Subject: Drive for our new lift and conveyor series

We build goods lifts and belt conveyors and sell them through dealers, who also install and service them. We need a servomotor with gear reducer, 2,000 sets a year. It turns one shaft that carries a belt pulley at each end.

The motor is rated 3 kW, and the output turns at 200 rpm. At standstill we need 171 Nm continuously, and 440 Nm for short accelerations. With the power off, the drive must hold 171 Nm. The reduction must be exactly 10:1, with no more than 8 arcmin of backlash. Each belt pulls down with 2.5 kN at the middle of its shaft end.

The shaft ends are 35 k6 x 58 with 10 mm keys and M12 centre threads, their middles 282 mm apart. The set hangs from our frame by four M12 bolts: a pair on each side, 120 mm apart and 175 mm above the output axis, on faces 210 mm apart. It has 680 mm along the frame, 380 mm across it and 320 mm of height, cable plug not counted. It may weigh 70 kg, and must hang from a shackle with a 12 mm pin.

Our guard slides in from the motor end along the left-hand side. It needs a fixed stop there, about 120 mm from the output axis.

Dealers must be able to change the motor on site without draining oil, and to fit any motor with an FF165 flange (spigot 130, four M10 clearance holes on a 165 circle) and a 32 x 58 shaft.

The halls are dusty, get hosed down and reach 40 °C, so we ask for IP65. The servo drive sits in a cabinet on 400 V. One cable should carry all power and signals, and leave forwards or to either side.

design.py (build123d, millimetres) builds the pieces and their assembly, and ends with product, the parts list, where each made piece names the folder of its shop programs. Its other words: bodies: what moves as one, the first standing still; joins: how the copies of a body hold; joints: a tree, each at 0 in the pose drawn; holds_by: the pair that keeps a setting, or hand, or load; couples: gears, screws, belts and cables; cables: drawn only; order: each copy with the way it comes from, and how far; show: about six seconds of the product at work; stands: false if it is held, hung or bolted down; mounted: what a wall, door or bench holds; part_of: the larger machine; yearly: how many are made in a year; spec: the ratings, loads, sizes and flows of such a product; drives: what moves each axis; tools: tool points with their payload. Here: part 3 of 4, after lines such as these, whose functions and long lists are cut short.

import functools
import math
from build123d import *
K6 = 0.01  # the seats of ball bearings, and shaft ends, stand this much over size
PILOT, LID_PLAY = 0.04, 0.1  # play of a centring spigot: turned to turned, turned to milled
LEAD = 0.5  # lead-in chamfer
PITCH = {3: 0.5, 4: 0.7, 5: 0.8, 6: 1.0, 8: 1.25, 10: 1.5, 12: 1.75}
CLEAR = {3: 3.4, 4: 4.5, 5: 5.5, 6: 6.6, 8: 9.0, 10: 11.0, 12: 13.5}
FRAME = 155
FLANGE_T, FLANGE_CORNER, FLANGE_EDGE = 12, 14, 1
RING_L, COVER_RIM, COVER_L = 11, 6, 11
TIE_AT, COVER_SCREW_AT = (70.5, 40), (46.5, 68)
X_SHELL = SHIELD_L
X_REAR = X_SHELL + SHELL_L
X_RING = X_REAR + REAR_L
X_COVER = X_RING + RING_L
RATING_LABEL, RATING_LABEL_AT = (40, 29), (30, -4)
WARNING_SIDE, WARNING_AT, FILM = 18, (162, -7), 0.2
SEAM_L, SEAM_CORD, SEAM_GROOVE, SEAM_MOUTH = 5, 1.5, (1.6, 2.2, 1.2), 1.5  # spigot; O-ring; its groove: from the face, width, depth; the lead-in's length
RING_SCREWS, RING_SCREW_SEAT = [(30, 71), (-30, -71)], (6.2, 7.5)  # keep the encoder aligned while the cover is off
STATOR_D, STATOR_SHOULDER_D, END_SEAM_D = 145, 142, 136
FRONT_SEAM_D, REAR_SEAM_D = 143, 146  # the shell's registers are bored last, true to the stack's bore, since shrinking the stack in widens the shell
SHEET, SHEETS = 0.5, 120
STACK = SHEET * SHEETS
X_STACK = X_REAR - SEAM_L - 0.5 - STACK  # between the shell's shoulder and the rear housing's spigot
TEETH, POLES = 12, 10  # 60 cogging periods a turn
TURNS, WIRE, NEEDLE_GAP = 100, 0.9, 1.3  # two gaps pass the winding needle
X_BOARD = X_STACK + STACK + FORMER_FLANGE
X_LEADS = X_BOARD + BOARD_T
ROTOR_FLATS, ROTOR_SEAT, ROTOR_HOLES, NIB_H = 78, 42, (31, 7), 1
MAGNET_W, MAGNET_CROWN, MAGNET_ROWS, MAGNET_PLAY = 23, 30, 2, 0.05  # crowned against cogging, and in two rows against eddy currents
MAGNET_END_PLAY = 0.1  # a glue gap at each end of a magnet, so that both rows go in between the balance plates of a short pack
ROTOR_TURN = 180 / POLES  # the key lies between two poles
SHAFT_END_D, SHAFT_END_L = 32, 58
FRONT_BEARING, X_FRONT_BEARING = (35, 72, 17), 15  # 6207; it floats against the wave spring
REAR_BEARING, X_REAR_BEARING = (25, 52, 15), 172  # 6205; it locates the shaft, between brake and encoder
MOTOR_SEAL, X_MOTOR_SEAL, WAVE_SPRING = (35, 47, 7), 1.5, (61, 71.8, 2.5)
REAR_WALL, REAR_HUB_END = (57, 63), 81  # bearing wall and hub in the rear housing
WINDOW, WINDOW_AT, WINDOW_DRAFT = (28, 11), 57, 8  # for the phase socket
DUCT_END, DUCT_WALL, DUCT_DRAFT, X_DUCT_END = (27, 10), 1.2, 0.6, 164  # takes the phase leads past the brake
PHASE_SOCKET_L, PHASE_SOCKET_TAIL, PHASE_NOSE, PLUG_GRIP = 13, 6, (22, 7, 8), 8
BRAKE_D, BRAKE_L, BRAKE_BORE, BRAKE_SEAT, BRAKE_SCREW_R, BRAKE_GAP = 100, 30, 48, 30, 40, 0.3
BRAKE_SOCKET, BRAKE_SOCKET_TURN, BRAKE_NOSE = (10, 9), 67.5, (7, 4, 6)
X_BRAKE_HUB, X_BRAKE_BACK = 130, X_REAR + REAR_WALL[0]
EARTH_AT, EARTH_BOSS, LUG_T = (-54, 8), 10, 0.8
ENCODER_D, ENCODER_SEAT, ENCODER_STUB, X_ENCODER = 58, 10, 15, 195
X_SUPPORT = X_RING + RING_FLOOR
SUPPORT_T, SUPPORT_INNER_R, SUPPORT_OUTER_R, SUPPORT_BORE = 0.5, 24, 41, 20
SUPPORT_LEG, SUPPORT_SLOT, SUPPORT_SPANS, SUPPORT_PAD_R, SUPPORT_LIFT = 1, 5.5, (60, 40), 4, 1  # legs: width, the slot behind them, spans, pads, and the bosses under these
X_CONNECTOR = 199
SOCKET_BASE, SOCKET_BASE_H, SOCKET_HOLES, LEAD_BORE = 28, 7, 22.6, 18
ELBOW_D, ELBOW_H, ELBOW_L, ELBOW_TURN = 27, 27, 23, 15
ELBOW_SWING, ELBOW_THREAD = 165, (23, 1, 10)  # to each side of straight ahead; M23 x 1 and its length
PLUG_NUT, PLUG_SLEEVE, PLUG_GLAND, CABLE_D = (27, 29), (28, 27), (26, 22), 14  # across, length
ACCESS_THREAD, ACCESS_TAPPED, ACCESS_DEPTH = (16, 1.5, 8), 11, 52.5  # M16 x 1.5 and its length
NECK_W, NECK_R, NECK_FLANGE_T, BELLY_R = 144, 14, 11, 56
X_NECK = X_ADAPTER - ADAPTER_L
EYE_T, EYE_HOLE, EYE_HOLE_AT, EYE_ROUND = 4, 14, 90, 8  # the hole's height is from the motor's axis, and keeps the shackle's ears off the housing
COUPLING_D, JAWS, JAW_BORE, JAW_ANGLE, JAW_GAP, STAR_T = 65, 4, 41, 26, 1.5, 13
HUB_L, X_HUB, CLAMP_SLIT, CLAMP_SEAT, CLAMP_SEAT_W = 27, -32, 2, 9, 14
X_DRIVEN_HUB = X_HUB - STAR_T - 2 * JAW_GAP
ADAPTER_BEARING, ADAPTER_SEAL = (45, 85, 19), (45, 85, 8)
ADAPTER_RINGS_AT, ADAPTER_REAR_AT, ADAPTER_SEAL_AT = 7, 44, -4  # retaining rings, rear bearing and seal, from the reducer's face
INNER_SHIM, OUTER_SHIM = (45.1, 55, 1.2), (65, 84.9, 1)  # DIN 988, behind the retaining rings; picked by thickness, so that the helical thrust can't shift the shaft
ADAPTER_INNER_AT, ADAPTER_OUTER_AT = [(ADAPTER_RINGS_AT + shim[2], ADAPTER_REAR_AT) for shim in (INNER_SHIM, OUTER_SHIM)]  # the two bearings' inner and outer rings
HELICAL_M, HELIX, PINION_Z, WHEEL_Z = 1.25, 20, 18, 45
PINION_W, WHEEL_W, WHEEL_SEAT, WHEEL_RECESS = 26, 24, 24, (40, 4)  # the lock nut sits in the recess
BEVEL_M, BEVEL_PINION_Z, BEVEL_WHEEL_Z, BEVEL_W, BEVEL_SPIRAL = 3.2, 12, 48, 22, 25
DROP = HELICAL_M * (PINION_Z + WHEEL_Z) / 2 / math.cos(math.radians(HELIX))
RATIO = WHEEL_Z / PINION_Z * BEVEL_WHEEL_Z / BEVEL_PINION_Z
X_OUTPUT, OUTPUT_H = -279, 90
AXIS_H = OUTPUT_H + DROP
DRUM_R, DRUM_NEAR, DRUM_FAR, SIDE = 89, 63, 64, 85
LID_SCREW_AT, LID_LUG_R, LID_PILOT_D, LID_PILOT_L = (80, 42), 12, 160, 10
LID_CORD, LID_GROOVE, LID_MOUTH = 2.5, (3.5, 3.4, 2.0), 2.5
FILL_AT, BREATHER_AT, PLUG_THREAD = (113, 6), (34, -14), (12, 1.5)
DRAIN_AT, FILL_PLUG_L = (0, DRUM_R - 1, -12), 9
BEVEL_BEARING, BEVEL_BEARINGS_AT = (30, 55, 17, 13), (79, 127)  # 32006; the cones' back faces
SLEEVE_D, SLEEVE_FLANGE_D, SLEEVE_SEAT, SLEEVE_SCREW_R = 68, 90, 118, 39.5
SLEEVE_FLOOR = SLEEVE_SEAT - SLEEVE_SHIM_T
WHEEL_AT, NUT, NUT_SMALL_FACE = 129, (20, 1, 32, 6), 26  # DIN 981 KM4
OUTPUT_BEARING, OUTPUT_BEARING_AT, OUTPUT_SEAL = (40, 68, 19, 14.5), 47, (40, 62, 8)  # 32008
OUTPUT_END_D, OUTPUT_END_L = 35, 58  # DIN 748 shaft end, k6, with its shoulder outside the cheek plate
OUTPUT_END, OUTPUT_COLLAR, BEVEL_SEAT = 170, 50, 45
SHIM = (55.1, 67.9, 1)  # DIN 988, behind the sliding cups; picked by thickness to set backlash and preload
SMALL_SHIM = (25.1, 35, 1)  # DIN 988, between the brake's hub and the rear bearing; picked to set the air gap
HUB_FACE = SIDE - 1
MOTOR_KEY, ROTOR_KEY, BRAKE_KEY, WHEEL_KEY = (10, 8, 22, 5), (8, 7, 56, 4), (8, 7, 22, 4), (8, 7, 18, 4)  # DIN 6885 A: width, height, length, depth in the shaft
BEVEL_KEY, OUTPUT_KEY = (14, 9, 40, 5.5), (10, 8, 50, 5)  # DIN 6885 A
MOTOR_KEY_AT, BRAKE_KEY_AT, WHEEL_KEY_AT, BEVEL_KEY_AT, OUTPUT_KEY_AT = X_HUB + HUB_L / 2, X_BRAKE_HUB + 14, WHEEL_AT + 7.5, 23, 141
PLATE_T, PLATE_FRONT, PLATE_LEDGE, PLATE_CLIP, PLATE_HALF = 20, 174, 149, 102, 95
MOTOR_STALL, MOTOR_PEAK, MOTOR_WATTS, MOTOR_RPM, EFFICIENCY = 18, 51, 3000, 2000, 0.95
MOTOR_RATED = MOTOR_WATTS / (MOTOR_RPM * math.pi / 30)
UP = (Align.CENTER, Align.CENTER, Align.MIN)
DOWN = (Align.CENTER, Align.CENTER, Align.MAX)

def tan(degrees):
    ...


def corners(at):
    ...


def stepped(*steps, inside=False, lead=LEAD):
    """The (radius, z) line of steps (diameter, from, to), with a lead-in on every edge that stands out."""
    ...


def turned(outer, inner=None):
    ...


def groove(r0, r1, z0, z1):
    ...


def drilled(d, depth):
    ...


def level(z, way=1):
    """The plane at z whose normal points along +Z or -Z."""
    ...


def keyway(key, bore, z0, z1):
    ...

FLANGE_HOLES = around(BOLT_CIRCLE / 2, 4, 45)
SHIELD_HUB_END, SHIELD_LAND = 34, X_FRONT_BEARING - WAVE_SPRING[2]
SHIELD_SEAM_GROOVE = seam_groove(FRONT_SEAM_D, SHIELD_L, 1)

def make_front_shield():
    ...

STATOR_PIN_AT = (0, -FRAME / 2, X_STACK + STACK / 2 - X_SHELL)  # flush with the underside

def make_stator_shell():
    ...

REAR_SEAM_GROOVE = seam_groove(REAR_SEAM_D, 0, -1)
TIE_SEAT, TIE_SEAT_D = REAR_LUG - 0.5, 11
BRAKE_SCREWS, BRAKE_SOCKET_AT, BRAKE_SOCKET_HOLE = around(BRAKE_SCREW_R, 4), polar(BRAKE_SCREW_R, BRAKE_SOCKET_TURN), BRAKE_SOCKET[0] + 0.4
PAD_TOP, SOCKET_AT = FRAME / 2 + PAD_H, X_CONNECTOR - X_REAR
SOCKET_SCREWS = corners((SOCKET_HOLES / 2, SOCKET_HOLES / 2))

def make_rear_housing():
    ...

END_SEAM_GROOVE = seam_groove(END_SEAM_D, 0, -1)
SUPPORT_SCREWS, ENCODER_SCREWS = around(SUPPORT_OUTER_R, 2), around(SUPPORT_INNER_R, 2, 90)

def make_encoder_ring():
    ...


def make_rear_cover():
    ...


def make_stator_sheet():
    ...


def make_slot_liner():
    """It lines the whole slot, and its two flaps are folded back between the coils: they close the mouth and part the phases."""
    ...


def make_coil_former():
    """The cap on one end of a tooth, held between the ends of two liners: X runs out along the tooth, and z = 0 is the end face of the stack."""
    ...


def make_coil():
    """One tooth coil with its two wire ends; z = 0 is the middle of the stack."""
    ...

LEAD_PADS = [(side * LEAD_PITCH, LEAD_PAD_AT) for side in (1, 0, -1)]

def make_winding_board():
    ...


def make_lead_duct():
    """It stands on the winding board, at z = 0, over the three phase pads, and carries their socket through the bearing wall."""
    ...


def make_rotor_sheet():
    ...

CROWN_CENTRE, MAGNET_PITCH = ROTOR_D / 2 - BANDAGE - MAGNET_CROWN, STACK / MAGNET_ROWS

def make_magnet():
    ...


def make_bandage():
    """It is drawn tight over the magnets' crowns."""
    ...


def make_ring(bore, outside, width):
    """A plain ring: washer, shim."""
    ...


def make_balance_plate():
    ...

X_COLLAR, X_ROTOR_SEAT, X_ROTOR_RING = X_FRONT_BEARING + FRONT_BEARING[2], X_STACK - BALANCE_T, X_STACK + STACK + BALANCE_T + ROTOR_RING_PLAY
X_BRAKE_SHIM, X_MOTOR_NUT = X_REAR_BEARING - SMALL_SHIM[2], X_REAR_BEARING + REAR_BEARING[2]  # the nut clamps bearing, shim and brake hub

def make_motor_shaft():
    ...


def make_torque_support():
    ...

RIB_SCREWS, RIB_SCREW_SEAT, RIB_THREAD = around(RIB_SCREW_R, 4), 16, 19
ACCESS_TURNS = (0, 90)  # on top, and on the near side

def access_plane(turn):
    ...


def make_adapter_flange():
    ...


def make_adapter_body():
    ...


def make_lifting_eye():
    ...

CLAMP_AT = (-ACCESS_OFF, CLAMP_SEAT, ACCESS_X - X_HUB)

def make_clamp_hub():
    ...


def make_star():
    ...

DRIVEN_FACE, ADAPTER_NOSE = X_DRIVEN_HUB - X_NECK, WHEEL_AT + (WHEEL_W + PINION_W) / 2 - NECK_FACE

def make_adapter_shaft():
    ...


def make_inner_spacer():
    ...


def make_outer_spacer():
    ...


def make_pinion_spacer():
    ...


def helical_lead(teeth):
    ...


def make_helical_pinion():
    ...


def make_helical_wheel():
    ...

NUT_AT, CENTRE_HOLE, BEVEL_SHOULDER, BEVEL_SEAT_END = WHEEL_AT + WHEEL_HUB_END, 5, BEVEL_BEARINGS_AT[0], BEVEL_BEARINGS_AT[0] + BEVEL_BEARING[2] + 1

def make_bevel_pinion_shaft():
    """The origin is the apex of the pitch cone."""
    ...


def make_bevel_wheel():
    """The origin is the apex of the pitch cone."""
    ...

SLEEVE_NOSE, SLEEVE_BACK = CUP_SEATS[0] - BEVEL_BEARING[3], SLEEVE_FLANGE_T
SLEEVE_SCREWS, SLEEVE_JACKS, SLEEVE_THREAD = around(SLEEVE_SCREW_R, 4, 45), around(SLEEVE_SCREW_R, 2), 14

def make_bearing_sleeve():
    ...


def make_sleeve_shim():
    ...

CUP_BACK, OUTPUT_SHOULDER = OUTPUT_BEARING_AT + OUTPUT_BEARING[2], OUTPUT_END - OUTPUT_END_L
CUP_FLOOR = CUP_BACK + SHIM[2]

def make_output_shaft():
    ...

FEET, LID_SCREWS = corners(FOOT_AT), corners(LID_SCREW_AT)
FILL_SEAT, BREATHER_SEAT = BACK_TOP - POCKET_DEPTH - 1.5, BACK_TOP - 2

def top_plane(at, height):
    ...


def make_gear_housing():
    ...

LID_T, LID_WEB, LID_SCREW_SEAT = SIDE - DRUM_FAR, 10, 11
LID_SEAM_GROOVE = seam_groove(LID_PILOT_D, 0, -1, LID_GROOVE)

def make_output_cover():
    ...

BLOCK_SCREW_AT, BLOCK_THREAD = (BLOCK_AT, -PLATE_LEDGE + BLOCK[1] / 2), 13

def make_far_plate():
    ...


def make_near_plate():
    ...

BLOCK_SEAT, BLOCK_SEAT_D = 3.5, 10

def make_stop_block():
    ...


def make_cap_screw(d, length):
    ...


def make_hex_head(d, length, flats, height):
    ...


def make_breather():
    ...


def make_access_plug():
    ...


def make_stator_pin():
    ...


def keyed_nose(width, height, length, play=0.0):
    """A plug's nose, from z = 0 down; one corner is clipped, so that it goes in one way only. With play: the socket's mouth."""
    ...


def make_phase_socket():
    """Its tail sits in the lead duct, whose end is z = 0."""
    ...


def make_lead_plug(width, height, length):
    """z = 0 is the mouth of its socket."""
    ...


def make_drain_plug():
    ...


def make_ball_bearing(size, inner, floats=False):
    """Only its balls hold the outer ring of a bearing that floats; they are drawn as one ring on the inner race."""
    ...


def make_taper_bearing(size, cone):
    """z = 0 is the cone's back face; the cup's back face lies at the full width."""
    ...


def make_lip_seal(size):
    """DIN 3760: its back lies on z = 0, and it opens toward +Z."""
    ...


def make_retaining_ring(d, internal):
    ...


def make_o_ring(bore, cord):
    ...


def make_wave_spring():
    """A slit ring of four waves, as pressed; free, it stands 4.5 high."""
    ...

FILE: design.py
def make_key(key):
    """It lies along Z, with its bottom on x = 0."""
    with BuildPart() as part:
        with BuildSketch(Plane((0, 0, 0), x_dir=(0, 0, 1), z_dir=(1, 0, 0))):
            SlotOverall(key[2], key[0])
        extrude(amount=key[1])
    return part.part


def make_lock_nut():
    """It bears with its wide face, z = 0: the chamfered one would stand on the corner of the bore that it clamps."""
    with BuildPart() as nut:
        revolve(turned([(NUT[2] / 2, 0), (NUT[2] / 2, NUT[3] - (NUT[2] - NUT_SMALL_FACE) / 2 * tan(30)), (NUT_SMALL_FACE / 2, NUT[3])], [(NUT[0] / 2, 0), (NUT[0] / 2, NUT[3])]), Axis.Z)
        with PolarLocations(NUT[2] / 2, 4):
            Box(4, 4, NUT[3], align=UP, mode=Mode.SUBTRACT)
    return nut.part


BRAKE_THREAD = 12


def make_brake_body():
    """z = 0 is the face that is screwed to the wall. Its pilot enters the rear bearing's bore and holds the outer ring; its socket passes the wall and clocks it."""
    pilot = X_REAR_BEARING - X_BRAKE_BACK
    with BuildPart() as body:
        revolve(turned(stepped((BRAKE_D, -BRAKE_L, 0), (REAR_BEARING[1] - PILOT, 0, pilot)), [(BRAKE_BORE / 2, -BRAKE_L), (BRAKE_BORE / 2, pilot)]), Axis.Z)
        with Locations(*BRAKE_SCREWS):
            drilled(5, BRAKE_THREAD)
        with Locations(BRAKE_SOCKET_AT):
            Cylinder(BRAKE_SOCKET[0] / 2, BRAKE_SOCKET[1], align=UP)
        chamfer(body.edges().group_by(Axis.Z)[-1], LEAD)
        with Locations((*BRAKE_SOCKET_AT, BRAKE_SOCKET[1])):
            add(keyed_nose(*BRAKE_NOSE, 0.1), mode=Mode.SUBTRACT)
    return body.part


def make_brake_armature():
    """Its hub reaches through the magnet body to the shim at the rear bearing."""
    disc, hub, r = X_BRAKE_BACK - BRAKE_L - BRAKE_GAP - X_BRAKE_HUB, X_BRAKE_SHIM - X_BRAKE_HUB, BRAKE_BORE / 2 - 2
    with BuildPart() as armature:
        revolve(turned([(30, 0), (30, 3), (BRAKE_D / 2 - 1, 3), (BRAKE_D / 2 - 1, disc), (r, disc), (r, hub - 1), (r - 1, hub)], stepped((BRAKE_SEAT + K6, 0, hub), inside=True)), Axis.Z)
        keyway(BRAKE_KEY, BRAKE_SEAT, 0, hub)
    return armature.part


ENCODER_L, ENCODER_SOCKET, ENCODER_NOSE = X_SUPPORT - X_ENCODER, (12, 8, 8), (9, 4.5, 3.5)
ENCODER_MOUTH = Plane((0, (ENCODER_D + ENCODER_SOCKET[1]) / 2, 9), x_dir=(1, 0, 0), z_dir=(0, 1, 0))


def make_encoder_case():
    back = ENCODER_L - SUPPORT_LIFT
    with BuildPart() as case:
        revolve(turned(stepped((ENCODER_D, 1, back)), [(8.1, 1), (8.1, back)]), Axis.Z)
        with Locations(ENCODER_MOUTH):
            Box(*ENCODER_SOCKET, align=DOWN)
            add(keyed_nose(*ENCODER_NOSE, 0.1), mode=Mode.SUBTRACT)
        with Locations(level(ENCODER_L)), Locations(*ENCODER_SCREWS):
            Cylinder(SUPPORT_PAD_R, SUPPORT_LIFT, align=DOWN)
            drilled(3, 8)
    return case.part


def make_encoder_shaft():
    with BuildPart() as shaft:
        revolve(turned([(8, 0), (8, ENCODER_L)], stepped((ENCODER_SEAT, 0, ENCODER_STUB + 1), (CLEAR[5], ENCODER_STUB + 1, ENCODER_L), inside=True, lead=0.3)), Axis.Z)
    return shaft.part


SOCKET_SCREW_SEAT = 4


def make_connector_base():
    with BuildPart() as base:
        with BuildSketch():
            RectangleRounded(SOCKET_BASE, SOCKET_BASE, 2.5)
        extrude(amount=SOCKET_BASE_H)
        with Locations(level(SOCKET_BASE_H)):
            drilled(20.1, SOCKET_BASE_H - 2.5)
            with Locations(*SOCKET_SCREWS):
                drilled(3.2, SOCKET_BASE_H)
                drilled(6.2, SOCKET_BASE_H - SOCKET_SCREW_SEAT)
        groove(9.5, 11.5, 0, 1.2)
    return base.part


def make_connector_elbow():
    """It swivels about Z, and its mouth looks along -X."""
    r = ELBOW_D / 2
    mitre = Plane((0, 0, ELBOW_H), z_dir=(-1, 0, 1))
    with BuildPart() as elbow:
        with Locations(level(SOCKET_BASE_H)):
            Cylinder(r - 0.5, ELBOW_H + r, align=UP)
            Cylinder(10, SOCKET_BASE_H - 3, align=DOWN)
        split(bisect_by=mitre, keep=Keep.BOTTOM)
        with BuildPart(mode=Mode.PRIVATE) as arm:
            with Locations(Plane((-ELBOW_L, 0, ELBOW_H), z_dir=(1, 0, 0))):
                Cylinder(r + 0.5, ELBOW_L + r + 1, align=UP)
            split(bisect_by=mitre.offset(-0.5), keep=Keep.TOP)
        add(arm.part)
        with Locations((0, 0, SOCKET_BASE_H + 4)):
            Box(r - 0.3, 9, ELBOW_H + r - SOCKET_BASE_H - 3.8, align=(Align.MIN, Align.CENTER, Align.MIN))
        with Locations(Plane((-ELBOW_L, 0, ELBOW_H), z_dir=(-1, 0, 0))):
            Cylinder(ELBOW_THREAD[0] / 2, ELBOW_THREAD[2], align=UP)
    return elbow.part


def make_plug_nut():
    with BuildPart() as nut:
        with BuildSketch():
            RegularPolygon(PLUG_NUT[0] / 2, 8, major_radius=False, rotation=22.5)
        extrude(amount=PLUG_NUT[1])
        revolve(turned(stepped((PLUG_NUT[0] + 1.8, 0, PLUG_NUT[1]), lead=1.5)), Axis.Z, mode=Mode.INTERSECT)
        Cylinder(ELBOW_THREAD[0] / 2, ELBOW_THREAD[2] + 2, align=UP, mode=Mode.SUBTRACT)
    return nut.part


def make_plug_sleeve():
    with BuildPart() as sleeve:
        revolve(turned(stepped((PLUG_SLEEVE[0], 0, PLUG_SLEEVE[1]), lead=1)), Axis.Z)
        with Locations(level(PLUG_SLEEVE[1] / 2)), PolarLocations(PLUG_SLEEVE[0] / 2, 6, 30):
            Box(1, 1.2, PLUG_SLEEVE[1] - 6, mode=Mode.SUBTRACT)
    return sleeve.part


def make_plug_gland():
    d, length = PLUG_GLAND
    with BuildPart() as gland:
        revolve(turned(stepped((d - 2, 0, 3), (d + 1, 3, length - 2), (d - 5, length - 2, length), lead=1)), Axis.Z)
        for z in (6, 8):
            groove(d / 2, d, z, z + 0.8)
        with Locations(level(10)), PolarLocations(d / 2 + 1.5, 2, 90):
            Box(5, d, length, align=UP, mode=Mode.SUBTRACT)
        with Locations(level(length)):
            drilled(CABLE_D, 8)
    return gland.part


def make_rating_label():
    with BuildPart() as label:
        with BuildSketch():
            RectangleRounded(*RATING_LABEL, 1.5)
        extrude(amount=FILM)
    return label.part


def make_warning_label():
    with BuildPart() as label:
        with BuildSketch() as triangle:
            RegularPolygon(WARNING_SIDE / math.sqrt(3), 3, rotation=90)
            fillet(triangle.vertices(), 0.8)
        extrude(amount=FILM)
    return label.part


def make_earth_lug():
    with BuildPart() as lug:
        with BuildSketch():
            Circle(4)
            Rectangle(8, 4, align=(Align.MIN, Align.CENTER))
            Circle(2.15, mode=Mode.SUBTRACT)
        extrude(amount=LUG_T)
        with Locations(Plane((7, 0, 2), z_dir=(1, 0, 0))):
            Cylinder(2, 7, align=UP)
    return lug.part


# ================================================================ places
def on_motor(x, turn=0):
    """On the motor's axis, with Z toward its rear."""
    return Plane.YZ.offset(x).location * Pos(0, AXIS_H, 0) * Rot(0, 0, turn)


def on_bevel(distance, turn=0):
    """On the bevel pinion's axis, from the cone's apex toward the motor."""
    return on_motor(X_OUTPUT + distance) * Pos(0, -DROP, 0) * Rot(0, 0, turn)


def on_output(y):
    """On the output axis, with Z toward the far side."""
    return Plane((X_OUTPUT, y, OUTPUT_H), x_dir=(1, 0, 0), z_dir=(0, 1, 0)).location


def middle(cut):
    return (cut[2] + cut[3]) / 2


def near_side(x, z):
    return Plane((x, -FRAME / 2, AXIS_H + z), x_dir=(1, 0, 0), z_dir=(0, -1, 0)).location


FLIP = Rot(180, 0, 0)
MESH_TURN = -90  # both helical gears stand with a tooth straight down
SOCKET = Pos(X_CONNECTOR, 0, AXIS_H + PAD_TOP)
ELBOW = SOCKET * Rot(0, 0, -ELBOW_TURN)
PLUG = ELBOW * Plane((-ELBOW_L, 0, ELBOW_H), x_dir=(0, 0, 1), z_dir=(-1, 0, 0)).location
PLUG_L = PLUG_NUT[1] + PLUG_SLEEVE[1] + PLUG_GLAND[1]
EARTH = on_motor(X_REAR + REAR_WALL[1] + EARTH_BOSS) * Pos(*EARTH_AT) * Rot(0, 0, 60)
PHASE_SOCKET = on_motor(X_DUCT_END) * Pos(0, WINDOW_AT)
BRAKE_PLUG = on_motor(X_BRAKE_BACK + BRAKE_SOCKET[1]) * Pos(*BRAKE_SOCKET_AT)
ENCODER_PLUG = on_motor(X_ENCODER) * ENCODER_MOUTH.location
MOTOR_WASHER, EARTH_WASHER = (10.5, 18, 1.6), (4.3, 8, 0.5)  # ISO 7092; DIN 6798 A

if __name__ == "__main__":
    stator_sheet, rotor_sheet, former, coil, magnet, balance_plate = make_stator_sheet(), make_rotor_sheet(), make_coil_former(), make_coil(), make_magnet(), make_balance_plate()
    access_plug, output_key, output_seal, end_o_ring = make_access_plug(), make_key(OUTPUT_KEY), make_lip_seal(OUTPUT_SEAL), make_o_ring(END_SEAM_D - 2 * SEAM_CORD, SEAM_CORD)
    cap_screw, ball_bearing, taper_bearing = functools.cache(make_cap_screw), functools.cache(make_ball_bearing), functools.cache(make_taper_bearing)
    neck_bolt, eye_bolt, motor_washer, shim, lock_nut, liner = make_hex_head(10, 25, 16, 6.4), make_hex_head(10, 30, 16, 6.4), make_ring(*MOTOR_WASHER), make_ring(*SHIM), make_lock_nut(), make_slot_liner()
    teeth = [360 * k / TEETH for k in range(TEETH)]
    bevel_bearings = [on_bevel(BEVEL_BEARINGS_AT[0]), on_bevel(BEVEL_BEARINGS_AT[1]) * FLIP]
    output_bearings = [on_output(-OUTPUT_BEARING_AT) * FLIP, on_output(OUTPUT_BEARING_AT)]
    assembly = Compound(children=[
        on_output(0) * make_gear_housing(),  # Gear housing-1
        on_output(DRUM_FAR) * make_output_cover(),  # Output cover-1
        on_output(DRUM_FAR + middle(LID_SEAM_GROOVE)) * make_o_ring(LID_PILOT_D - 2 * LID_CORD, LID_CORD),  # Cover O-ring-1
        *[on_output(DRUM_FAR + LID_SCREW_SEAT) * Pos(*at) * cap_screw(8, 25) for at in LID_SCREWS],  # Output cover screw
        on_output(0) * make_output_shaft(),  # Output shaft-1
        on_output(0) * make_bevel_wheel(),  # Bevel wheel-1
        on_output(BEVEL_KEY_AT) * Pos(BEVEL_SEAT / 2 - BEVEL_KEY[3], 0) * make_key(BEVEL_KEY),  # Bevel wheel key-1
        *[on_output(way * OUTPUT_KEY_AT) * Pos(OUTPUT_END_D / 2 - OUTPUT_KEY[3], 0) * output_key for way in (-1, 1)],  # Output key
        *[on_output(y) * shim for y in (CUP_BACK, -CUP_FLOOR)],  # Shim
        *[place * taper_bearing(OUTPUT_BEARING, True) for place in output_bearings],  # Output bearing cone
        *[place * taper_bearing(OUTPUT_BEARING, False) for place in output_bearings],  # Output bearing cup
        *[place * output_seal for place in (on_output(-HUB_FACE), on_output(HUB_FACE) * FLIP)],  # Output seal
        on_bevel(0, MESH_TURN) * make_bevel_pinion_shaft(),  # Bevel pinion shaft-1
        on_bevel(SLEEVE_SEAT) * make_bearing_sleeve(),  # Bearing sleeve-1
        on_bevel(SLEEVE_FLOOR) * make_sleeve_shim(),  # Sleeve shim-1
        *[place * taper_bearing(BEVEL_BEARING, True) for place in bevel_bearings],  # Pinion bearing cone
        *[place * taper_bearing(BEVEL_BEARING, False) for place in bevel_bearings],  # Pinion bearing cup
        on_bevel(BEVEL_BEARINGS_AT[0] + BEVEL_BEARING[2]) * make_pinion_spacer(),  # Pinion spacer-1
        *[on_bevel(SLEEVE_SEAT + SLEEVE_BACK) * Pos(*at) * cap_screw(6, 20) for at in SLEEVE_SCREWS],  # Sleeve screw
        on_bevel(WHEEL_AT, MESH_TURN) * make_helical_wheel(),  # Helical wheel-1
        on_bevel(WHEEL_KEY_AT, MESH_TURN) * Pos(WHEEL_SEAT / 2 - WHEEL_KEY[3], 0) * make_key(WHEEL_KEY),  # Helical wheel key-1
        *[place * lock_nut for place in (on_bevel(NUT_AT), on_motor(X_MOTOR_NUT))],  # Lock nut
        on_output(0) * top_plane(FILL_AT, FILL_SEAT).location * make_hex_head(PLUG_THREAD[0], FILL_PLUG_L, 17, 6),  # Fill plug-1
        on_output(0) * top_plane(BREATHER_AT, BREATHER_SEAT).location * make_breather(),  # Breather-1
        on_output(0) * Plane(DRAIN_AT, z_dir=(0, 1, 0)).location * make_drain_plug(),  # Drain plug-1
        on_output(-SIDE - PLATE_T) * make_near_plate(),  # Near plate-1
        on_output(SIDE) * make_far_plate(),  # Far plate-1
        *[on_output(-SIDE - PLATE_T) * Pos(*at) * FLIP * cap_screw(12, 40) for at in FEET],  # Near plate screw
        *[on_output(SIDE + PLATE_T) * Pos(*at) * cap_screw(12, 60) for at in FEET],  # Far plate screw
        on_output(-SIDE) * Pos(*BLOCK_SCREW_AT) * make_stop_block(),  # Stop block-1
        on_output(-SIDE + BLOCK_SEAT) * Pos(*BLOCK_SCREW_AT) * cap_screw(5, 12),  # Block screw-1
        on_motor(X_NECK) * make_adapter_body(),  # Adapter body-1

        on_motor(0) * make_adapter_flange(),  # Adapter flange-1
        *[on_motor(-RIB_SCREW_SEAT) * Pos(*at) * cap_screw(8, 30) for at in RIB_SCREWS],  # Adapter flange screw
        *[on_motor(X_NECK + NECK_FLANGE_T) * Pos(*at) * neck_bolt for at in FLANGE_HOLES[2:]],  # Adapter bolt
        *[on_motor(X_NECK + NECK_FLANGE_T + EYE_T) * Pos(*at) * eye_bolt for at in FLANGE_HOLES[:2]],  # Eye bolt
        on_motor(X_NECK + NECK_FLANGE_T) * make_lifting_eye(),  # Lifting eye-1
        *[on_motor(0) * access_plane(turn).location * access_plug for turn in ACCESS_TURNS],  # Access plug
        on_motor(X_NECK) * make_adapter_shaft(),  # Adapter shaft-1
        on_motor(X_NECK + ADAPTER_NOSE - PINION_W, MESH_TURN) * make_helical_pinion(),  # Helical pinion-1
        *[on_motor(X_NECK + at) * ball_bearing(ADAPTER_BEARING, True) for at in ADAPTER_INNER_AT],  # Adapter bearing inner ring
        *[on_motor(X_NECK + at) * ball_bearing(ADAPTER_BEARING, False) for at in ADAPTER_OUTER_AT],  # Adapter bearing outer ring
        on_motor(X_NECK + ADAPTER_INNER_AT[0] + ADAPTER_BEARING[2]) * make_inner_spacer(),  # Inner spacer-1
        on_motor(X_NECK + ADAPTER_OUTER_AT[0] + ADAPTER_BEARING[2]) * make_outer_spacer(),  # Outer spacer-1
        on_motor(X_NECK + ADAPTER_RINGS_AT) * make_ring(*INNER_SHIM),  # Inner shim-1
        on_motor(X_NECK + ADAPTER_RINGS_AT) * make_ring(*OUTER_SHIM),  # Outer shim-1
        on_motor(X_NECK + ADAPTER_RINGS_AT) * FLIP * make_retaining_ring(ADAPTER_BEARING[0], False),  # Adapter shaft ring-1
        on_motor(X_NECK + ADAPTER_RINGS_AT) * FLIP * make_retaining_ring(ADAPTER_BEARING[1], True),  # Adapter bore ring-1
        on_motor(X_NECK + ADAPTER_SEAL_AT + ADAPTER_SEAL[2]) * FLIP * make_lip_seal(ADAPTER_SEAL),  # Adapter seal-1
        on_motor(X_DRIVEN_HUB + JAW_GAP) * make_star(),  # Coupling star-1
        on_motor(X_HUB) * make_clamp_hub(),  # Clamp hub-1
        on_motor(X_HUB) * Plane(CLAMP_AT, z_dir=(0, 1, 0)).location * cap_screw(8, 25),  # Clamp screw-1
        on_motor(0) * make_front_shield(),  # Front shield-1
        *[on_motor(FLANGE_T) * Pos(*at) * motor_washer for at in FLANGE_HOLES],  # Motor washer
        *[on_motor(FLANGE_T + MOTOR_WASHER[2]) * Pos(*at) * cap_screw(10, 30) for at in FLANGE_HOLES],  # Motor screw
        on_motor(X_SHELL) * make_stator_shell(),  # Stator shell-1
        on_motor(X_REAR) * make_rear_housing(),  # Rear housing-1
        on_motor(X_RING) * make_encoder_ring(),  # Encoder ring-1
        *[on_motor(X_RING + RING_SCREW_SEAT[1]) * Pos(*at) * cap_screw(3, 16) for at in RING_SCREWS],  # Ring screw
        on_motor(X_COVER) * make_rear_cover(),  # Rear cover-1
        *[on_motor(X_REAR + TIE_SEAT) * Pos(*at) * cap_screw(6, 100) for at in corners(TIE_AT)],  # Tie screw
        *[on_motor(X_COVER + COVER_RIM) * Pos(*at) * cap_screw(4, 25) for at in corners(COVER_SCREW_AT)],  # Rear cover screw
        on_motor(middle(SHIELD_SEAM_GROOVE)) * make_o_ring(FRONT_SEAM_D - 2 * SEAM_CORD, SEAM_CORD),  # Shield O-ring-1
        on_motor(X_REAR + middle(REAR_SEAM_GROOVE)) * make_o_ring(REAR_SEAM_D - 2 * SEAM_CORD, SEAM_CORD),  # Housing O-ring-1
        *[on_motor(x + middle(END_SEAM_GROOVE)) * end_o_ring for x in (X_RING, X_COVER)],  # End O-ring
        *[on_motor(X_STACK + k * SHEET) * stator_sheet for k in range(SHEETS)],  # Stator sheet
        on_motor(X_SHELL) * Plane(STATOR_PIN_AT, z_dir=(0, 1, 0)).location * make_stator_pin(),  # Stator pin-1
        *[on_motor(X_STACK, turn + 180 / TEETH) * liner for turn in teeth],  # Slot liner
        *[place * former for turn in teeth for place in (on_motor(X_STACK, turn) * FLIP, on_motor(X_STACK + STACK, turn))],  # Coil former
        *[on_motor(X_STACK + STACK / 2, turn) * coil for turn in teeth],  # Coil
        on_motor(X_BOARD) * make_winding_board(),  # Winding board-1
        on_motor(X_LEADS) * Pos(0, WINDOW_AT) * make_lead_duct(),  # Lead duct-1
        PHASE_SOCKET * make_phase_socket(),  # Phase socket-1
        PHASE_SOCKET * Pos(0, 0, PHASE_SOCKET_L) * make_lead_plug(*PHASE_NOSE),  # Phase plug-1
        on_motor(0) * make_motor_shaft(),  # Motor shaft-1
        *[on_motor(X_STACK + k * SHEET, -ROTOR_TURN) * rotor_sheet for k in range(SHEETS)],  # Rotor sheet
        on_motor(X_STACK + STACK / 2) * Pos(ROTOR_SEAT / 2 - ROTOR_KEY[3], 0) * make_key(ROTOR_KEY),  # Rotor key-1
        on_motor(X_ROTOR_RING) * make_retaining_ring(ROTOR_SEAT, False),  # Rotor ring-1
        *[on_motor(x) * balance_plate for x in (X_ROTOR_SEAT, X_STACK + STACK)],  # Balance plate
        *[on_motor(X_STACK + row * MAGNET_PITCH + MAGNET_END_PLAY, 360 * k / POLES - ROTOR_TURN) * magnet for row in range(MAGNET_ROWS) for k in range(POLES)],  # Magnet
        on_motor(X_STACK, -ROTOR_TURN) * make_bandage(),  # Bandage-1
        on_motor(MOTOR_KEY_AT) * Pos(SHAFT_END_D / 2 - MOTOR_KEY[3], 0) * make_key(MOTOR_KEY),  # Motor key-1
        on_motor(X_FRONT_BEARING) * ball_bearing(FRONT_BEARING, True, floats=True),  # Front bearing inner ring-1
        on_motor(X_FRONT_BEARING) * ball_bearing(FRONT_BEARING, False, floats=True),  # Front bearing outer ring-1
        on_motor(SHIELD_LAND) * make_wave_spring(),  # Wave spring-1
        on_motor(X_MOTOR_SEAL + MOTOR_SEAL[2]) * FLIP * make_lip_seal(MOTOR_SEAL),  # Motor seal-1
        on_motor(X_REAR_BEARING) * ball_bearing(REAR_BEARING, True),  # Rear bearing inner ring-1
        on_motor(X_REAR_BEARING) * ball_bearing(REAR_BEARING, False),  # Rear bearing outer ring-1
        on_motor(X_BRAKE_BACK) * make_brake_body(),  # Brake body-1
        on_motor(X_BRAKE_HUB) * make_brake_armature(),  # Brake armature-1
        on_motor(BRAKE_KEY_AT) * Pos(BRAKE_SEAT / 2 - BRAKE_KEY[3], 0) * make_key(BRAKE_KEY),  # Brake key-1
        on_motor(X_BRAKE_SHIM) * make_ring(*SMALL_SHIM),  # Small shim-1
        BRAKE_PLUG * make_lead_plug(*BRAKE_NOSE),  # Brake plug-1
        *[on_motor(X_REAR + REAR_WALL[1]) * Pos(*at) * cap_screw(5, 16) for at in BRAKE_SCREWS],  # Brake screw
        EARTH * make_earth_lug(),  # Earth lug-1
        EARTH * Pos(0, 0, LUG_T) * make_ring(*EARTH_WASHER),  # Earth washer-1
        EARTH * Pos(0, 0, LUG_T + EARTH_WASHER[2]) * cap_screw(4, 8),  # Earth screw-1
        on_motor(X_ENCODER) * make_encoder_case(),  # Encoder case-1
        on_motor(X_ENCODER) * make_encoder_shaft(),  # Encoder shaft-1
        ENCODER_PLUG * make_lead_plug(*ENCODER_NOSE),  # Encoder plug-1
        on_motor(X_SUPPORT) * cap_screw(5, 20),  # Encoder screw-1
        on_motor(X_SUPPORT) * make_torque_support(),  # Torque support-1
        *[on_motor(X_SUPPORT + SUPPORT_T) * Pos(*at) * cap_screw(3, 6) for at in ENCODER_SCREWS + SUPPORT_SCREWS],  # Support screw
        SOCKET * make_connector_base(),  # Connector base-1
        SOCKET * Pos(0, 0, 0.6) * make_o_ring(19, 1.5),  # Connector O-ring-1
        *[SOCKET * Pos(*at, SOCKET_SCREW_SEAT) * cap_screw(3, 10) for at in SOCKET_SCREWS],  # Connector screw
        ELBOW * make_connector_elbow(),  # Connector elbow-1
        PLUG * make_plug_nut(),  # Plug nut-1
        PLUG * Pos(0, 0, PLUG_NUT[1]) * make_plug_sleeve(),  # Plug sleeve-1
        PLUG * Pos(0, 0, PLUG_NUT[1] + PLUG_SLEEVE[1]) * make_plug_gland(),  # Plug gland-1
        near_side(*RATING_LABEL_AT) * make_rating_label(),  # Rating label-1
        near_side(*WARNING_AT) * make_warning_label(),  # Warning label-1
    ])


def copies(name, count):
    return [f"{name}-{k + 1}" for k in range(count)]


def made(folder, material, finish, **more):
    return {"folder": folder, "material": material, "finish": finish, **more}


def bought(name, material, finish, grams=None, **more):
    return {"bought": name, "material": material, "finish": finish, **({"grams": grams} if grams else {}), **more}


def thread(d, start, end, male=False, pitch=None):
    return {"male": male, "d": d, "pitch": pitch or PITCH[d], "from": list(start), "to": list(end)}


def put(names, way=None, travel=None, **more):
    return {"put": [names] if isinstance(names, str) else list(names), **({"from": list(way), "travel": travel} if way else {}), **more}


def at_motor(x, y, z):
    return [x, y, AXIS_H + z]


def lead(d, finish, *points):
    """A lead inside the motor, through (x, y, z, direction)."""
    return {"d": d, "finish": finish, "through": [["frame", at_motor(*p[:3]), list(p[3])] for p in points]}


def at_plug(along, across=0, up=0):
    return list((PLUG * Pos(up, across, along)).position)


def plug_way(along, across=0, up=0):
    return list((Vector(at_plug(along, across, up)) - PLUG.position).normalized())


ANTHRACITE, BLACK = "#3c4043 paint", "#141517 paint"
REARWARD, FORWARD, FAR, NEAR, ABOVE, BELOW = (1, 0, 0), (-1, 0, 0), (0, 1, 0), (0, -1, 0), (0, 0, 1), (0, 0, -1)
STATOR_SHEETS, ROTOR_SHEETS, FORMERS, COILS, MAGNETS = copies("Stator sheet", SHEETS), copies("Rotor sheet", SHEETS), copies("Coil former", 2 * TEETH), copies("Coil", TEETH), copies("Magnet", MAGNET_ROWS * POLES)
LINERS = copies("Slot liner", TEETH)
PLUG_THREADS = [thread(PLUG_THREAD[0], (0, 0, 0), (0, 0, -10), True, PLUG_THREAD[1])]
BRAKE = "permanent-magnet holding brake 19 Nm, 24 V 0.8 A"
ENCODER = "absolute encoder 22 bit, hollow shaft 10, serial interface 24 V 0.1 A"
CONNECTOR = "M23 hybrid angled connector, rotatable, 630 V 30 A"
CABLE_PLUG = "M23 hybrid cable plug 630 V 30 A"
X_WALL, X_PHASE_PLUG, X_BRAKE_PLUG = X_REAR + REAR_WALL[1], X_DUCT_END + PHASE_SOCKET_L + PLUG_GRIP, X_BRAKE_BACK + BRAKE_SOCKET[1] + PLUG_GRIP
PHASE_COLOURS = ("brown rubber", "black rubber", "grey rubber")

product = {
    "name": "Servomotor with right-angle reducer",
    "yearly": 2000,
    "stands": False,
    "mounted": ["Near plate-1", "Far plate-1"],
    "part_of": "lift or conveyor",
    "pieces": {
        "Gear housing": made("gear_housing", "cast iron", BLACK),
        "Output cover": made("output_cover", "cast iron", BLACK),
        "Output shaft": made("output_shaft", "alloy steel 42CrMo4", "blackened steel"),
        "Bevel wheel": made("bevel_wheel", "case-hardening steel 16MnCr5", "steel"),
        "Bevel pinion shaft": made("bevel_pinion_shaft", "case-hardening steel 16MnCr5", "steel", threads=[thread(NUT[0], (0, 0, NUT_AT - 0.4), (0, 0, NUT_AT + NUT[3] + 1), True, NUT[1])]),
        "Bearing sleeve": made("bearing_sleeve", "cast iron", "cast iron"),
        "Helical wheel": made("helical_wheel", "case-hardening steel 16MnCr5", "steel"),
        "Helical pinion": made("helical_pinion", "case-hardening steel 16MnCr5", "steel"),
        "Near plate": made("near_plate", "aluminium 6061-T6", "aluminium"),
        "Far plate": made("far_plate", "aluminium 6061-T6", "aluminium"),
        "Stop block": made("stop_block", "aluminium 6061-T6", "aluminium"),
        "Adapter body": made("adapter_body", "cast iron", BLACK),
        "Adapter flange": made("adapter_flange", "cast iron", "#2f3133 paint"),
        "Adapter shaft": made("adapter_shaft", "alloy steel 42CrMo4", "steel"),
        "Inner spacer": made("inner_spacer", "mild steel S235", "steel"),
        "Outer spacer": made("outer_spacer", "mild steel S235", "steel"),
        "Pinion spacer": made("pinion_spacer", "steel C45", "steel"),
        "Lifting eye": made("lifting_eye", "structural steel S355", BLACK),
        "Clamp hub": made("clamp_hub", "aluminium 7075-T6", "aluminium"),
        "Front shield": made("front_shield", "aluminium A356", ANTHRACITE),
        "Stator shell": made("stator_shell", "aluminium 6063-T6", ANTHRACITE),
        "Rear housing": made("rear_housing", "aluminium A356", ANTHRACITE),
        "Encoder ring": made("encoder_ring", "aluminium A356", ANTHRACITE),
        "Rear cover": made("rear_cover", "aluminium A356", ANTHRACITE),
        "Stator sheet": made("stator_sheet", "electrical steel M400-50A", "steel"),
        "Rotor sheet": made("rotor_sheet", "electrical steel M400-50A", "steel"),
        "Coil former": made("coil_former", "PBT-GF30 V0", "#e6dfc8 plastic"),
        "Winding board": made("winding_board", "FR4", "green plastic"),
        "Motor shaft": made("motor_shaft", "steel C45", "steel", threads=[thread(NUT[0], (0, 0, X_MOTOR_NUT - 0.4), (0, 0, X_ENCODER), True, NUT[1])]),
        "Balance plate": made("balance_plate", "stainless steel 304", "stainless steel"),
        "Torque support": made("torque_support", "stainless spring steel 301", "stainless steel", flexible=True),
        "Slot liner": made("slot_liner", "PET", "#f0e9d2 plastic", flexible=True),  # polyester film between two layers of aramid paper, class H
        "Lead duct": made("lead_duct", "PBT-GF30 V0", "#e6dfc8 plastic"),
        "Sleeve shim": made("sleeve_shim", "steel DC01", "steel"),
        "Coil": bought(f"enamelled copper winding wire {WIRE}, class H, {TURNS} turns", "copper", "copper", 106),  # needle-wound on the stack, and drawn as one solid
        "Magnet": bought("NdFeB magnet segment N38SH 23 x 5.7 x 29.8, crowned R30", "steel", "nickel", 26),
        "Bandage": bought("resin-impregnated glass banding tape 0.3", "PA6-GF30", "#d8cf9a plastic", 9),
        "Brake body": bought(BRAKE, "steel", "zinc steel", 1250, threads=[thread(5, (*at, 0), (*at, -BRAKE_THREAD)) for at in BRAKE_SCREWS]),
        "Brake armature": bought(BRAKE, "steel", "blackened steel", 540),
        "Encoder case": bought(ENCODER, "aluminium", "black plastic", 100, threads=[thread(3, (*at, ENCODER_L), (*at, ENCODER_L - 8)) for at in ENCODER_SCREWS]),
        "Encoder shaft": bought(ENCODER, "stainless steel", "stainless steel", 28),
        "Connector base": bought(CONNECTOR, "zinc", "#17181a paint", 22),
        "Connector elbow": bought(CONNECTOR, "zinc", "#26282b paint", 95, threads=[thread(ELBOW_THREAD[0], (-ELBOW_L, 0, ELBOW_H), (-ELBOW_L - ELBOW_THREAD[2], 0, ELBOW_H), True, ELBOW_THREAD[1])]),
        "Plug nut": bought(CABLE_PLUG, "zinc", "nickel", 45, threads=[thread(ELBOW_THREAD[0], (0, 0, 0), (0, 0, ELBOW_THREAD[2] + 2), pitch=ELBOW_THREAD[1])]),
        "Plug sleeve": bought(CABLE_PLUG, "PA6", "#1e96a5 plastic", 45),
        "Plug gland": bought(CABLE_PLUG, "zinc", "nickel", 40),
        "Earth lug": bought("ring terminal M4 for 1.5 mm2", "copper", "tin", 1),
        "Earth washer": bought("serrated lock washer DIN 6798 A 4.3x8x0.5", "spring steel", "zinc steel"),  # its teeth aren't drawn
        "Phase socket": bought("keyed 3-pole socket, pitch 6.2, 630 V 30 A", "PA6-GF30 V0", "black plastic", 5),
        "Phase plug": bought("keyed 3-pole latching plug, pitch 6.2, 630 V 30 A", "PA6-GF30 V0", "black plastic", 5),
        "Brake plug": bought("keyed 2-pole latching plug, pitch 3, 24 V 3 A", "PA6-GF30 V0", "black plastic", 1),
        "Encoder plug": bought("keyed 8-pole latching signal plug, pitch 2, 24 V 1 A", "PA6-GF30 V0", "black plastic", 1),
        "Access plug": bought("blanking plug M16x1.5, slotted, polyamide", "PA6", "#2a2c2e plastic", threads=[thread(ACCESS_THREAD[0], (0, 0, 0), (0, 0, -ACCESS_THREAD[2]), True, ACCESS_THREAD[1])]),
        "Stator pin": {"bought": "ISO2338 4x8"},
        "Coupling star": bought("jaw coupling star 65 x 34 x 13, 8 legs, 98 Shore A", "TPU", "red rubber", 19),
        "Front bearing inner ring": bought("ball bearing 6207-2Z 35x72x17", "steel", "steel", 100),
        "Front bearing outer ring": bought("ball bearing 6207-2Z 35x72x17", "steel", "steel", 190),
        "Rear bearing inner ring": {"bought": "BEARING 6205"},  # shielded and greased for life; all bearings are drawn as two rings
        "Rear bearing outer ring": {"bought": "BEARING 6205"},
        "Adapter bearing inner ring": bought("ball bearing 6209-2Z C3 45x85x19", "steel", "steel", 150),
        "Adapter bearing outer ring": bought("ball bearing 6209-2Z C3 45x85x19", "steel", "steel", 270),
        "Pinion bearing cone": bought("tapered roller bearing 32006 30x55x17", "steel", "steel", 115),
        "Pinion bearing cup": bought("tapered roller bearing 32006 30x55x17", "steel", "steel", 55),
        "Output bearing cone": bought("tapered roller bearing 32008 40x68x19", "steel", "steel", 185),
        "Output bearing cup": bought("tapered roller bearing 32008 40x68x19", "steel", "steel", 85),
        "Motor seal": bought("radial shaft seal DIN 3760 35x47x7", "rubber FKM", "#5a3a2a rubber", 9),
        "Adapter seal": bought("radial shaft seal DIN 3760 45x85x8", "rubber FKM", "#5a3a2a rubber", 42),
        "Output seal": bought("radial shaft seal DIN 3760 40x62x8", "rubber NBR", "black rubber", 20),
        "Shield O-ring": bought("ORING 140x1.5", "rubber FKM", "black rubber"),
        "Housing O-ring": bought("ORING 143x1.5", "rubber FKM", "black rubber"),
        "End O-ring": bought("ORING 133x1.5", "rubber FKM", "black rubber"),
        "Cover O-ring": bought("ORING 155x2.5", "rubber NBR", "black rubber"),
        "Connector O-ring": bought("ORING 19x1.5", "rubber FKM", "black rubber"),
        "Rotor ring": bought("circlip DIN 471 42x1.75", "spring steel", "blackened steel", flexible=True),
        "Adapter shaft ring": bought("circlip DIN 471 45x1.75", "spring steel", "blackened steel", flexible=True),
        "Adapter bore ring": bought("circlip DIN 472 85x3", "spring steel", "blackened steel", flexible=True),
        "Wave spring": bought("bearing preload wave spring 61x71.8, 250 N at 2.5", "spring steel", "blackened steel", flexible=True),
        "Shim": bought("shim ring DIN 988 55x68x1", "steel", "steel"),
        "Small shim": bought("shim ring DIN 988 25x35x1", "steel", "steel"),
        "Inner shim": bought("shim ring DIN 988 45x55x1.2", "steel", "steel"),
        "Outer shim": bought("shim ring DIN 988 65x85x1", "steel", "steel"),
        "Rotor key": bought("parallel key DIN 6885 A 8x7x56", "steel", "steel"),
        "Motor key": bought("parallel key DIN 6885 A 10x8x22", "steel", "steel"),
        "Brake key": bought("parallel key DIN 6885 A 8x7x22", "steel", "steel"),
        "Helical wheel key": bought("parallel key DIN 6885 A 8x7x18", "steel", "steel"),
        "Bevel wheel key": bought("parallel key DIN 6885 A 14x9x40", "steel", "steel"),
        "Output key": bought("parallel key DIN 6885 A 10x8x50", "steel", "steel"),
        "Lock nut": bought("lock nut DIN 981 KM4 M20x1", "steel", "steel", threads=[thread(NUT[0], (0, 0, 0), (0, 0, NUT[3]), pitch=NUT[1])]),
        "Fill plug": bought("screw plug DIN 7604 A M12x1.5", "steel", "zinc steel", threads=[thread(PLUG_THREAD[0], (0, 0, 0), (0, 0, -FILL_PLUG_L), True, PLUG_THREAD[1])]),
        "Breather": bought("breather valve M12x1.5", "brass", "nickel", threads=PLUG_THREADS),
        "Drain plug": bought("screw plug DIN 906 M12x1.5", "steel", "zinc steel", threads=PLUG_THREADS),
        "Output cover screw": {"bought": "ISO4762 M8x25"},
        "Sleeve screw": {"bought": "ISO4762 M6x20"},
        "Near plate screw": {"bought": "ISO4762 M12x40", "finish": "zinc steel"},
        "Far plate screw": {"bought": "ISO4762 M12x60", "finish": "zinc steel"},
        "Block screw": {"bought": "ISO4762 M5x12", "finish": "zinc steel"},
        "Adapter flange screw": {"bought": "ISO4762 M8x30"},
        "Adapter bolt": {"bought": "ISO4017 M10x25", "finish": BLACK},
        "Eye bolt": {"bought": "ISO4017 M10x30", "finish": BLACK},
        "Clamp screw": {"bought": "ISO4762 M8x25"},
        "Motor washer": bought("washer ISO 7092 10.5x18x1.6", "steel", "zinc steel"),
        "Motor screw": {"bought": "ISO4762 M10x30", "finish": "zinc steel"},
        "Tie screw": {"bought": "ISO4762 M6x100", "finish": ANTHRACITE},
        "Rear cover screw": {"bought": "ISO4762 M4x25", "finish": "blackened steel"},
        "Ring screw": {"bought": "ISO4762 M3x16"},
        "Brake screw": {"bought": "ISO4762 M5x16"},
        "Earth screw": {"bought": "ISO4762 M4x8"},
        "Encoder screw": {"bought": "ISO4762 M5x20"},
        "Support screw": {"bought": "ISO4762 M3x6"},
        "Connector screw": {"bought": "ISO4762 M3x10", "finish": "zinc steel"},
        "Rating label": bought("self-adhesive polyester label 40 x 29", "PET", "#c9c9c2 plastic"),
        "Warning label": bought("self-adhesive polyester warning triangle 18", "PET", "#e0a010 plastic"),
    },
    "bodies": {
        "frame": ["Gear housing-1"],
        "output": ["Output shaft-1", "Bevel wheel-1", "Bevel wheel key-1", *copies("Output key", 2), *copies("Output bearing cone", 2)],
        "bevel shaft": ["Bevel pinion shaft-1", *copies("Pinion bearing cone", 2), "Pinion spacer-1", "Helical wheel-1", "Helical wheel key-1", "Lock nut-1"],
        "rotor": ["Motor shaft-1", *ROTOR_SHEETS, "Rotor key-1", "Rotor ring-1", "Small shim-1", *copies("Balance plate", 2), *MAGNETS, "Bandage-1", "Motor key-1", "Front bearing inner ring-1", "Rear bearing inner ring-1",
                  "Brake armature-1", "Brake key-1", "Lock nut-2", "Encoder shaft-1", "Encoder screw-1", "Clamp hub-1", "Clamp screw-1", "Coupling star-1", "Adapter shaft-1", "Helical pinion-1",
                  *copies("Adapter bearing inner ring", 2), "Inner spacer-1", "Inner shim-1", "Adapter shaft ring-1"],
        "connector": ["Connector elbow-1", "Plug nut-1", "Plug sleeve-1", "Plug gland-1"],
    },
    "joins": [
        *[[a, b, "glue"] for pack in (STATOR_SHEETS, ROTOR_SHEETS) for a, b in zip(pack, pack[1:])],  # self-bonding varnish: each pack is stacked on a mandrel, clamped and baked at 200 C
        *[[sheet, "Stator shell-1", "press"] for sheet in STATOR_SHEETS],  # the shell is warmed to 180 C and shrinks onto the pack
        ["Stator pin-1", "Stator shell-1", "press"],
        *[[sheet, "Motor shaft-1", "press"] for sheet in ROTOR_SHEETS + copies("Balance plate", 2)],  # the pack is warmed and goes on as one
        *[[liner, STATOR_SHEETS[SHEETS // 2], "glue"] for liner in LINERS],  # this and the next four: impregnating resin
        *[[former, STATOR_SHEETS[-(k % 2)], "glue"] for k, former in enumerate(FORMERS)],
        *[[coil, FORMERS[2 * k + 1], "glue"] for k, coil in enumerate(COILS)],
        *[["Winding board-1", former, "glue"] for former in FORMERS[1::2]],
        ["Lead duct-1", "Winding board-1", "glue"],
        ["Phase socket-1", "Lead duct-1", "glue"],
        *[[coil, "Winding board-1", "solder"] for coil in COILS],
        *[[plug, socket, "press"] for plug, socket in (("Phase plug-1", "Phase socket-1"), ("Brake plug-1", "Brake body-1"), ("Encoder plug-1", "Encoder case-1"))],  # contacts and latches aren't drawn
        *[[magnet, ROTOR_SHEETS[(2 * (k // POLES) + 1) * SHEETS // (2 * MAGNET_ROWS)], "glue"] for k, magnet in enumerate(MAGNETS)],
        ["Bandage-1", "Magnet-1", "glue"],
        ["Front bearing inner ring-1", "Motor shaft-1", "press"],
        ["Rear bearing inner ring-1", "Motor shaft-1", "press"],
        ["Motor seal-1", "Front shield-1", "press"],
        ["Rotor ring-1", "Motor shaft-1", "snap"],
        ["Clamp hub-1", "Motor shaft-1", "clamp"],
        ["Coupling star-1", "Adapter shaft-1", "press"],  # its legs are squeezed between the jaws, and it pulls apart by hand
        ["Coupling star-1", "Clamp hub-1", "press"],
        ["Helical pinion-1", "Adapter shaft-1", "press"],
        *[[ring, "Adapter shaft-1", "press"] for ring in copies("Adapter bearing inner ring", 2)],
        ["Cover O-ring-1", "Output cover-1", "press"],  # it is stretched into its groove
        ["Adapter shaft ring-1", "Adapter shaft-1", "snap"],
        ["Adapter bore ring-1", "Adapter body-1", "snap"],
        ["Adapter seal-1", "Adapter body-1", "press"],
        ["Helical wheel-1", "Bevel pinion shaft-1", "press"],
        ["Pinion bearing cone-1", "Bevel pinion shaft-1", "press"],
        *[[cup, "Bearing sleeve-1", "press"] for cup in copies("Pinion bearing cup", 2)],
        ["Bevel wheel-1", "Output shaft-1", "press"],
        *[[cone, "Output shaft-1", "press"] for cone in copies("Output bearing cone", 2)],
        *[[key, "Output shaft-1", "press"] for key in copies("Output key", 2)],  # tight in P9 seats, and drawn size on size
        ["Output seal-1", "Gear housing-1", "press"],
        ["Output seal-2", "Output cover-1", "press"],
        ["Rating label-1", "Stator shell-1", "glue"],
        ["Warning label-1", "Rear housing-1", "glue"],
    ],
    "joints": [
        {"name": "output", "type": "hinge", "on": "frame", "moves": "output", "at": [X_OUTPUT, 0, OUTPUT_H], "axis": [0, 1, 0]},
        {"name": "bevel shaft", "type": "hinge", "on": "frame", "moves": "bevel shaft", "at": [X_OUTPUT + sum(BEVEL_BEARINGS_AT) / 2, 0, OUTPUT_H], "axis": [1, 0, 0]},
        {"name": "rotor", "type": "hinge", "on": "frame", "moves": "rotor", "at": at_motor(X_STACK + STACK / 2, 0, 0), "axis": [1, 0, 0]},
        {"name": "connector", "type": "hinge", "on": "frame", "moves": "connector", "at": at_motor(X_CONNECTOR, 0, PAD_TOP + SOCKET_BASE_H), "axis": [0, 0, 1],
         "range": [ELBOW_TURN - ELBOW_SWING, ELBOW_TURN + ELBOW_SWING], "holds_by": ["Connector elbow-1", "Connector base-1"]},  # its stop and friction ring lie inside the bought unit
    ],
    "couples": [  # power flows the other way, from the rotor to the output
        {"follows": "bevel shaft", "drive": "output", "ratio": -BEVEL_WHEEL_Z / BEVEL_PINION_Z, "between": ["Bevel pinion shaft-1", "Bevel wheel-1"]},
        {"follows": "rotor", "drive": "bevel shaft", "ratio": -WHEEL_Z / PINION_Z, "between": ["Helical pinion-1", "Helical wheel-1"]},
    ],
    "drives": [{"joint": "output", "by": ["Coil-1", "Magnet-1"], "rated": round(MOTOR_RATED * RATIO * EFFICIENCY), "peak": round(MOTOR_PEAK * RATIO * EFFICIENCY), "speed": MOTOR_RPM / RATIO * 6, "brake": True}],
    "tools": [{"on": "Output shaft-1", "at": [X_OUTPUT, -OUTPUT_KEY_AT, OUTPUT_H], "payload_kg": 250}],  # no carried mass, but half of a 5 kN belt pull on each shaft end
    # Supply: the drive stands in its own cabinet, with the mains switch and fuses, safe torque off and the brake output. All passes the M23 connector.
    #   Phases U, V, W: 600 V link, 8.4 A at rest and 26 A peak; 1.5 mm2 leads to the phase plug, and from its socket inside the lead duct to pads U, V, W of the winding board.
    #     The board joins neighbouring coils in series, and two such pairs a phase in star: 0.5 ohm a phase, 6.6 A/mm2 at rest. The drive guards the winding with a thermal model.
    #   Earth: 1.5 mm2 lead to its own screw and lock washer on the bearing wall.
    #   Brake: 24 V 0.8 A from the drive's brake output, two 0.5 mm2 leads to the plug in the brake's back. Without current it holds.
    #   Encoder: 24 V 0.1 A and its serial pairs from the drive's encoder port, one shielded lead to the plug on its case.
    "cables": [
        {"d": CABLE_D, "finish": "#e8702a rubber", "through": [["connector", at_plug(PLUG_L - 6), plug_way(1)], ["connector", at_plug(PLUG_L + 30, 2, 7), plug_way(1, 0.1, 0.45)]]},
        *[lead(2.6, colour, (X_CONNECTOR - 4, y, PAD_TOP, BELOW), (X_CONNECTOR - 4, y, 67, BELOW), (X_PHASE_PLUG, pad[0], WINDOW_AT, FORWARD)) for colour, y, pad in zip(PHASE_COLOURS, (3.5, 0, -3.5), LEAD_PADS)],
        *[lead(2.6, colour, (X_DUCT_END - PHASE_SOCKET_TAIL, pad[0], WINDOW_AT, FORWARD), (X_LEADS, *pad, FORWARD)) for colour, pad in zip(PHASE_COLOURS, LEAD_PADS)],
        lead(2.6, "#7fb52e rubber", (X_CONNECTOR + 1, -6, PAD_TOP, BELOW), (X_CONNECTOR + 1, -6, 67, BELOW), (X_CONNECTOR - 1, -22, 52, (-0.2, -0.9, -0.4)), (X_WALL + 15, -38, 42, (-0.3, -0.7, -0.6)), (X_WALL + EARTH_BOSS + 2, EARTH_AT[0] + 7, EARTH_AT[1] + 12, (0, -0.5, -0.87))),
        *[lead(1.6, colour, (X_CONNECTOR + dx, 6.5, PAD_TOP, BELOW), (X_CONNECTOR + dx, 6.5, 67, BELOW), (X_BRAKE_PLUG + 7, BRAKE_SOCKET_AT[0] + dy, BRAKE_SOCKET_AT[1] + 8, BELOW),
               (X_BRAKE_PLUG, BRAKE_SOCKET_AT[0] + dy, BRAKE_SOCKET_AT[1], FORWARD)) for colour, dx, dy in (("red rubber", -0.5, -1.5), ("blue rubber", 2, 1.5))],
        lead(4.5, "#2e8b57 rubber", (X_CONNECTOR + 4, 0, PAD_TOP, BELOW), (X_ENCODER + ENCODER_MOUTH.origin.Z, 0, ENCODER_MOUTH.origin.Y + PLUG_GRIP, BELOW)),
    ],
    # Not drawn: threadlocker on the lock nuts and all inner screws, sealant on the oil plugs and on the adapter's face to the housing, and the oil, filled to the output axis
    "order": [
        put("Gear housing-1"),
        {"group": "bevel pinion", "steps": [
            put("Bearing sleeve-1"),
            put("Pinion bearing cup-1", FORWARD, 25),
            put("Pinion bearing cup-2", REARWARD, 25),
            {"group": "pinion shaft", "steps": [put("Bevel pinion shaft-1"), put("Pinion bearing cone-1", REARWARD, 85)]},
            put("@pinion shaft", FORWARD, 85),
            put("Pinion spacer-1", REARWARD, 65),
            put("Pinion bearing cone-2", REARWARD, 50),
            put("Helical wheel key-1", BELOW, 15),
            put("Helical wheel-1", REARWARD, 35),
            put("Lock nut-1", REARWARD, 12),
        ]},
        put("Sleeve shim-1", REARWARD, 60),
        put("@bevel pinion", REARWARD, 115),
        put(copies("Sleeve screw", 4), REARWARD, 60),
        put("Shim-2", FAR, 145),
        put("Output bearing cup-1", FAR, 145),
        {"group": "output", "steps": [
            put("Output shaft-1"),
            put("Bevel wheel key-1", REARWARD, 15),
            put("Bevel wheel-1", FAR, 175),
            put("Output bearing cone-1", NEAR, 130),
            put("Output bearing cone-2", FAR, 130),
        ]},
        put("@output", FAR, 250),
        {"group": "output cover", "steps": [put("Output cover-1"), put("Cover O-ring-1", NEAR, 25), put("Shim-1", NEAR, 25), put("Output bearing cup-2", NEAR, 25)]},
        put("@output cover", FAR, 130),
        put(copies("Output cover screw", 4), FAR, 40),
        put("Output seal-1", NEAR, 100),
        put("Output seal-2", FAR, 100),
        put("Drain plug-1", BELOW, 15),
        {"group": "adapter", "steps": [
            put("Adapter body-1"),
            {"group": "adapter shaft", "steps": [
                put("Adapter shaft-1"),
                put(["Adapter bearing inner ring-2", "Adapter bearing outer ring-2"], FORWARD, 100),
                put("Inner spacer-1", FORWARD, 85),
                put("Outer spacer-1", FORWARD, 85),
                put(["Adapter bearing inner ring-1", "Adapter bearing outer ring-1"], FORWARD, 65),
                put("Inner shim-1", FORWARD, 50),
                put("Adapter shaft ring-1", FORWARD, 50),
                put("Helical pinion-1", FORWARD, 45),
            ]},
            put("@adapter shaft", FORWARD, 100),
            put("Outer shim-1", FORWARD, 50),
            put("Adapter bore ring-1", FORWARD, 50),
            put("Adapter seal-1", FORWARD, 45),
        ]},
        put("@adapter", REARWARD, 40, lead=helical_lead(PINION_Z), at=at_motor(X_NECK, 0, 0)),
        put("Lifting eye-1", REARWARD, 85),
        put([*copies("Adapter bolt", 2), *copies("Eye bolt", 2)], REARWARD, 110),
        put("Adapter flange-1", REARWARD, 10),
        put(copies("Adapter flange screw", 4), REARWARD, 50),
        put("Coupling star-1", REARWARD, 50),
        put(["Fill plug-1", "Breather-1"], ABOVE, 30),
        {"group": "motor", "steps": [
            put("Front shield-1"),
            put("Wave spring-1", REARWARD, 35),
            put("Shield O-ring-1", REARWARD, 10),
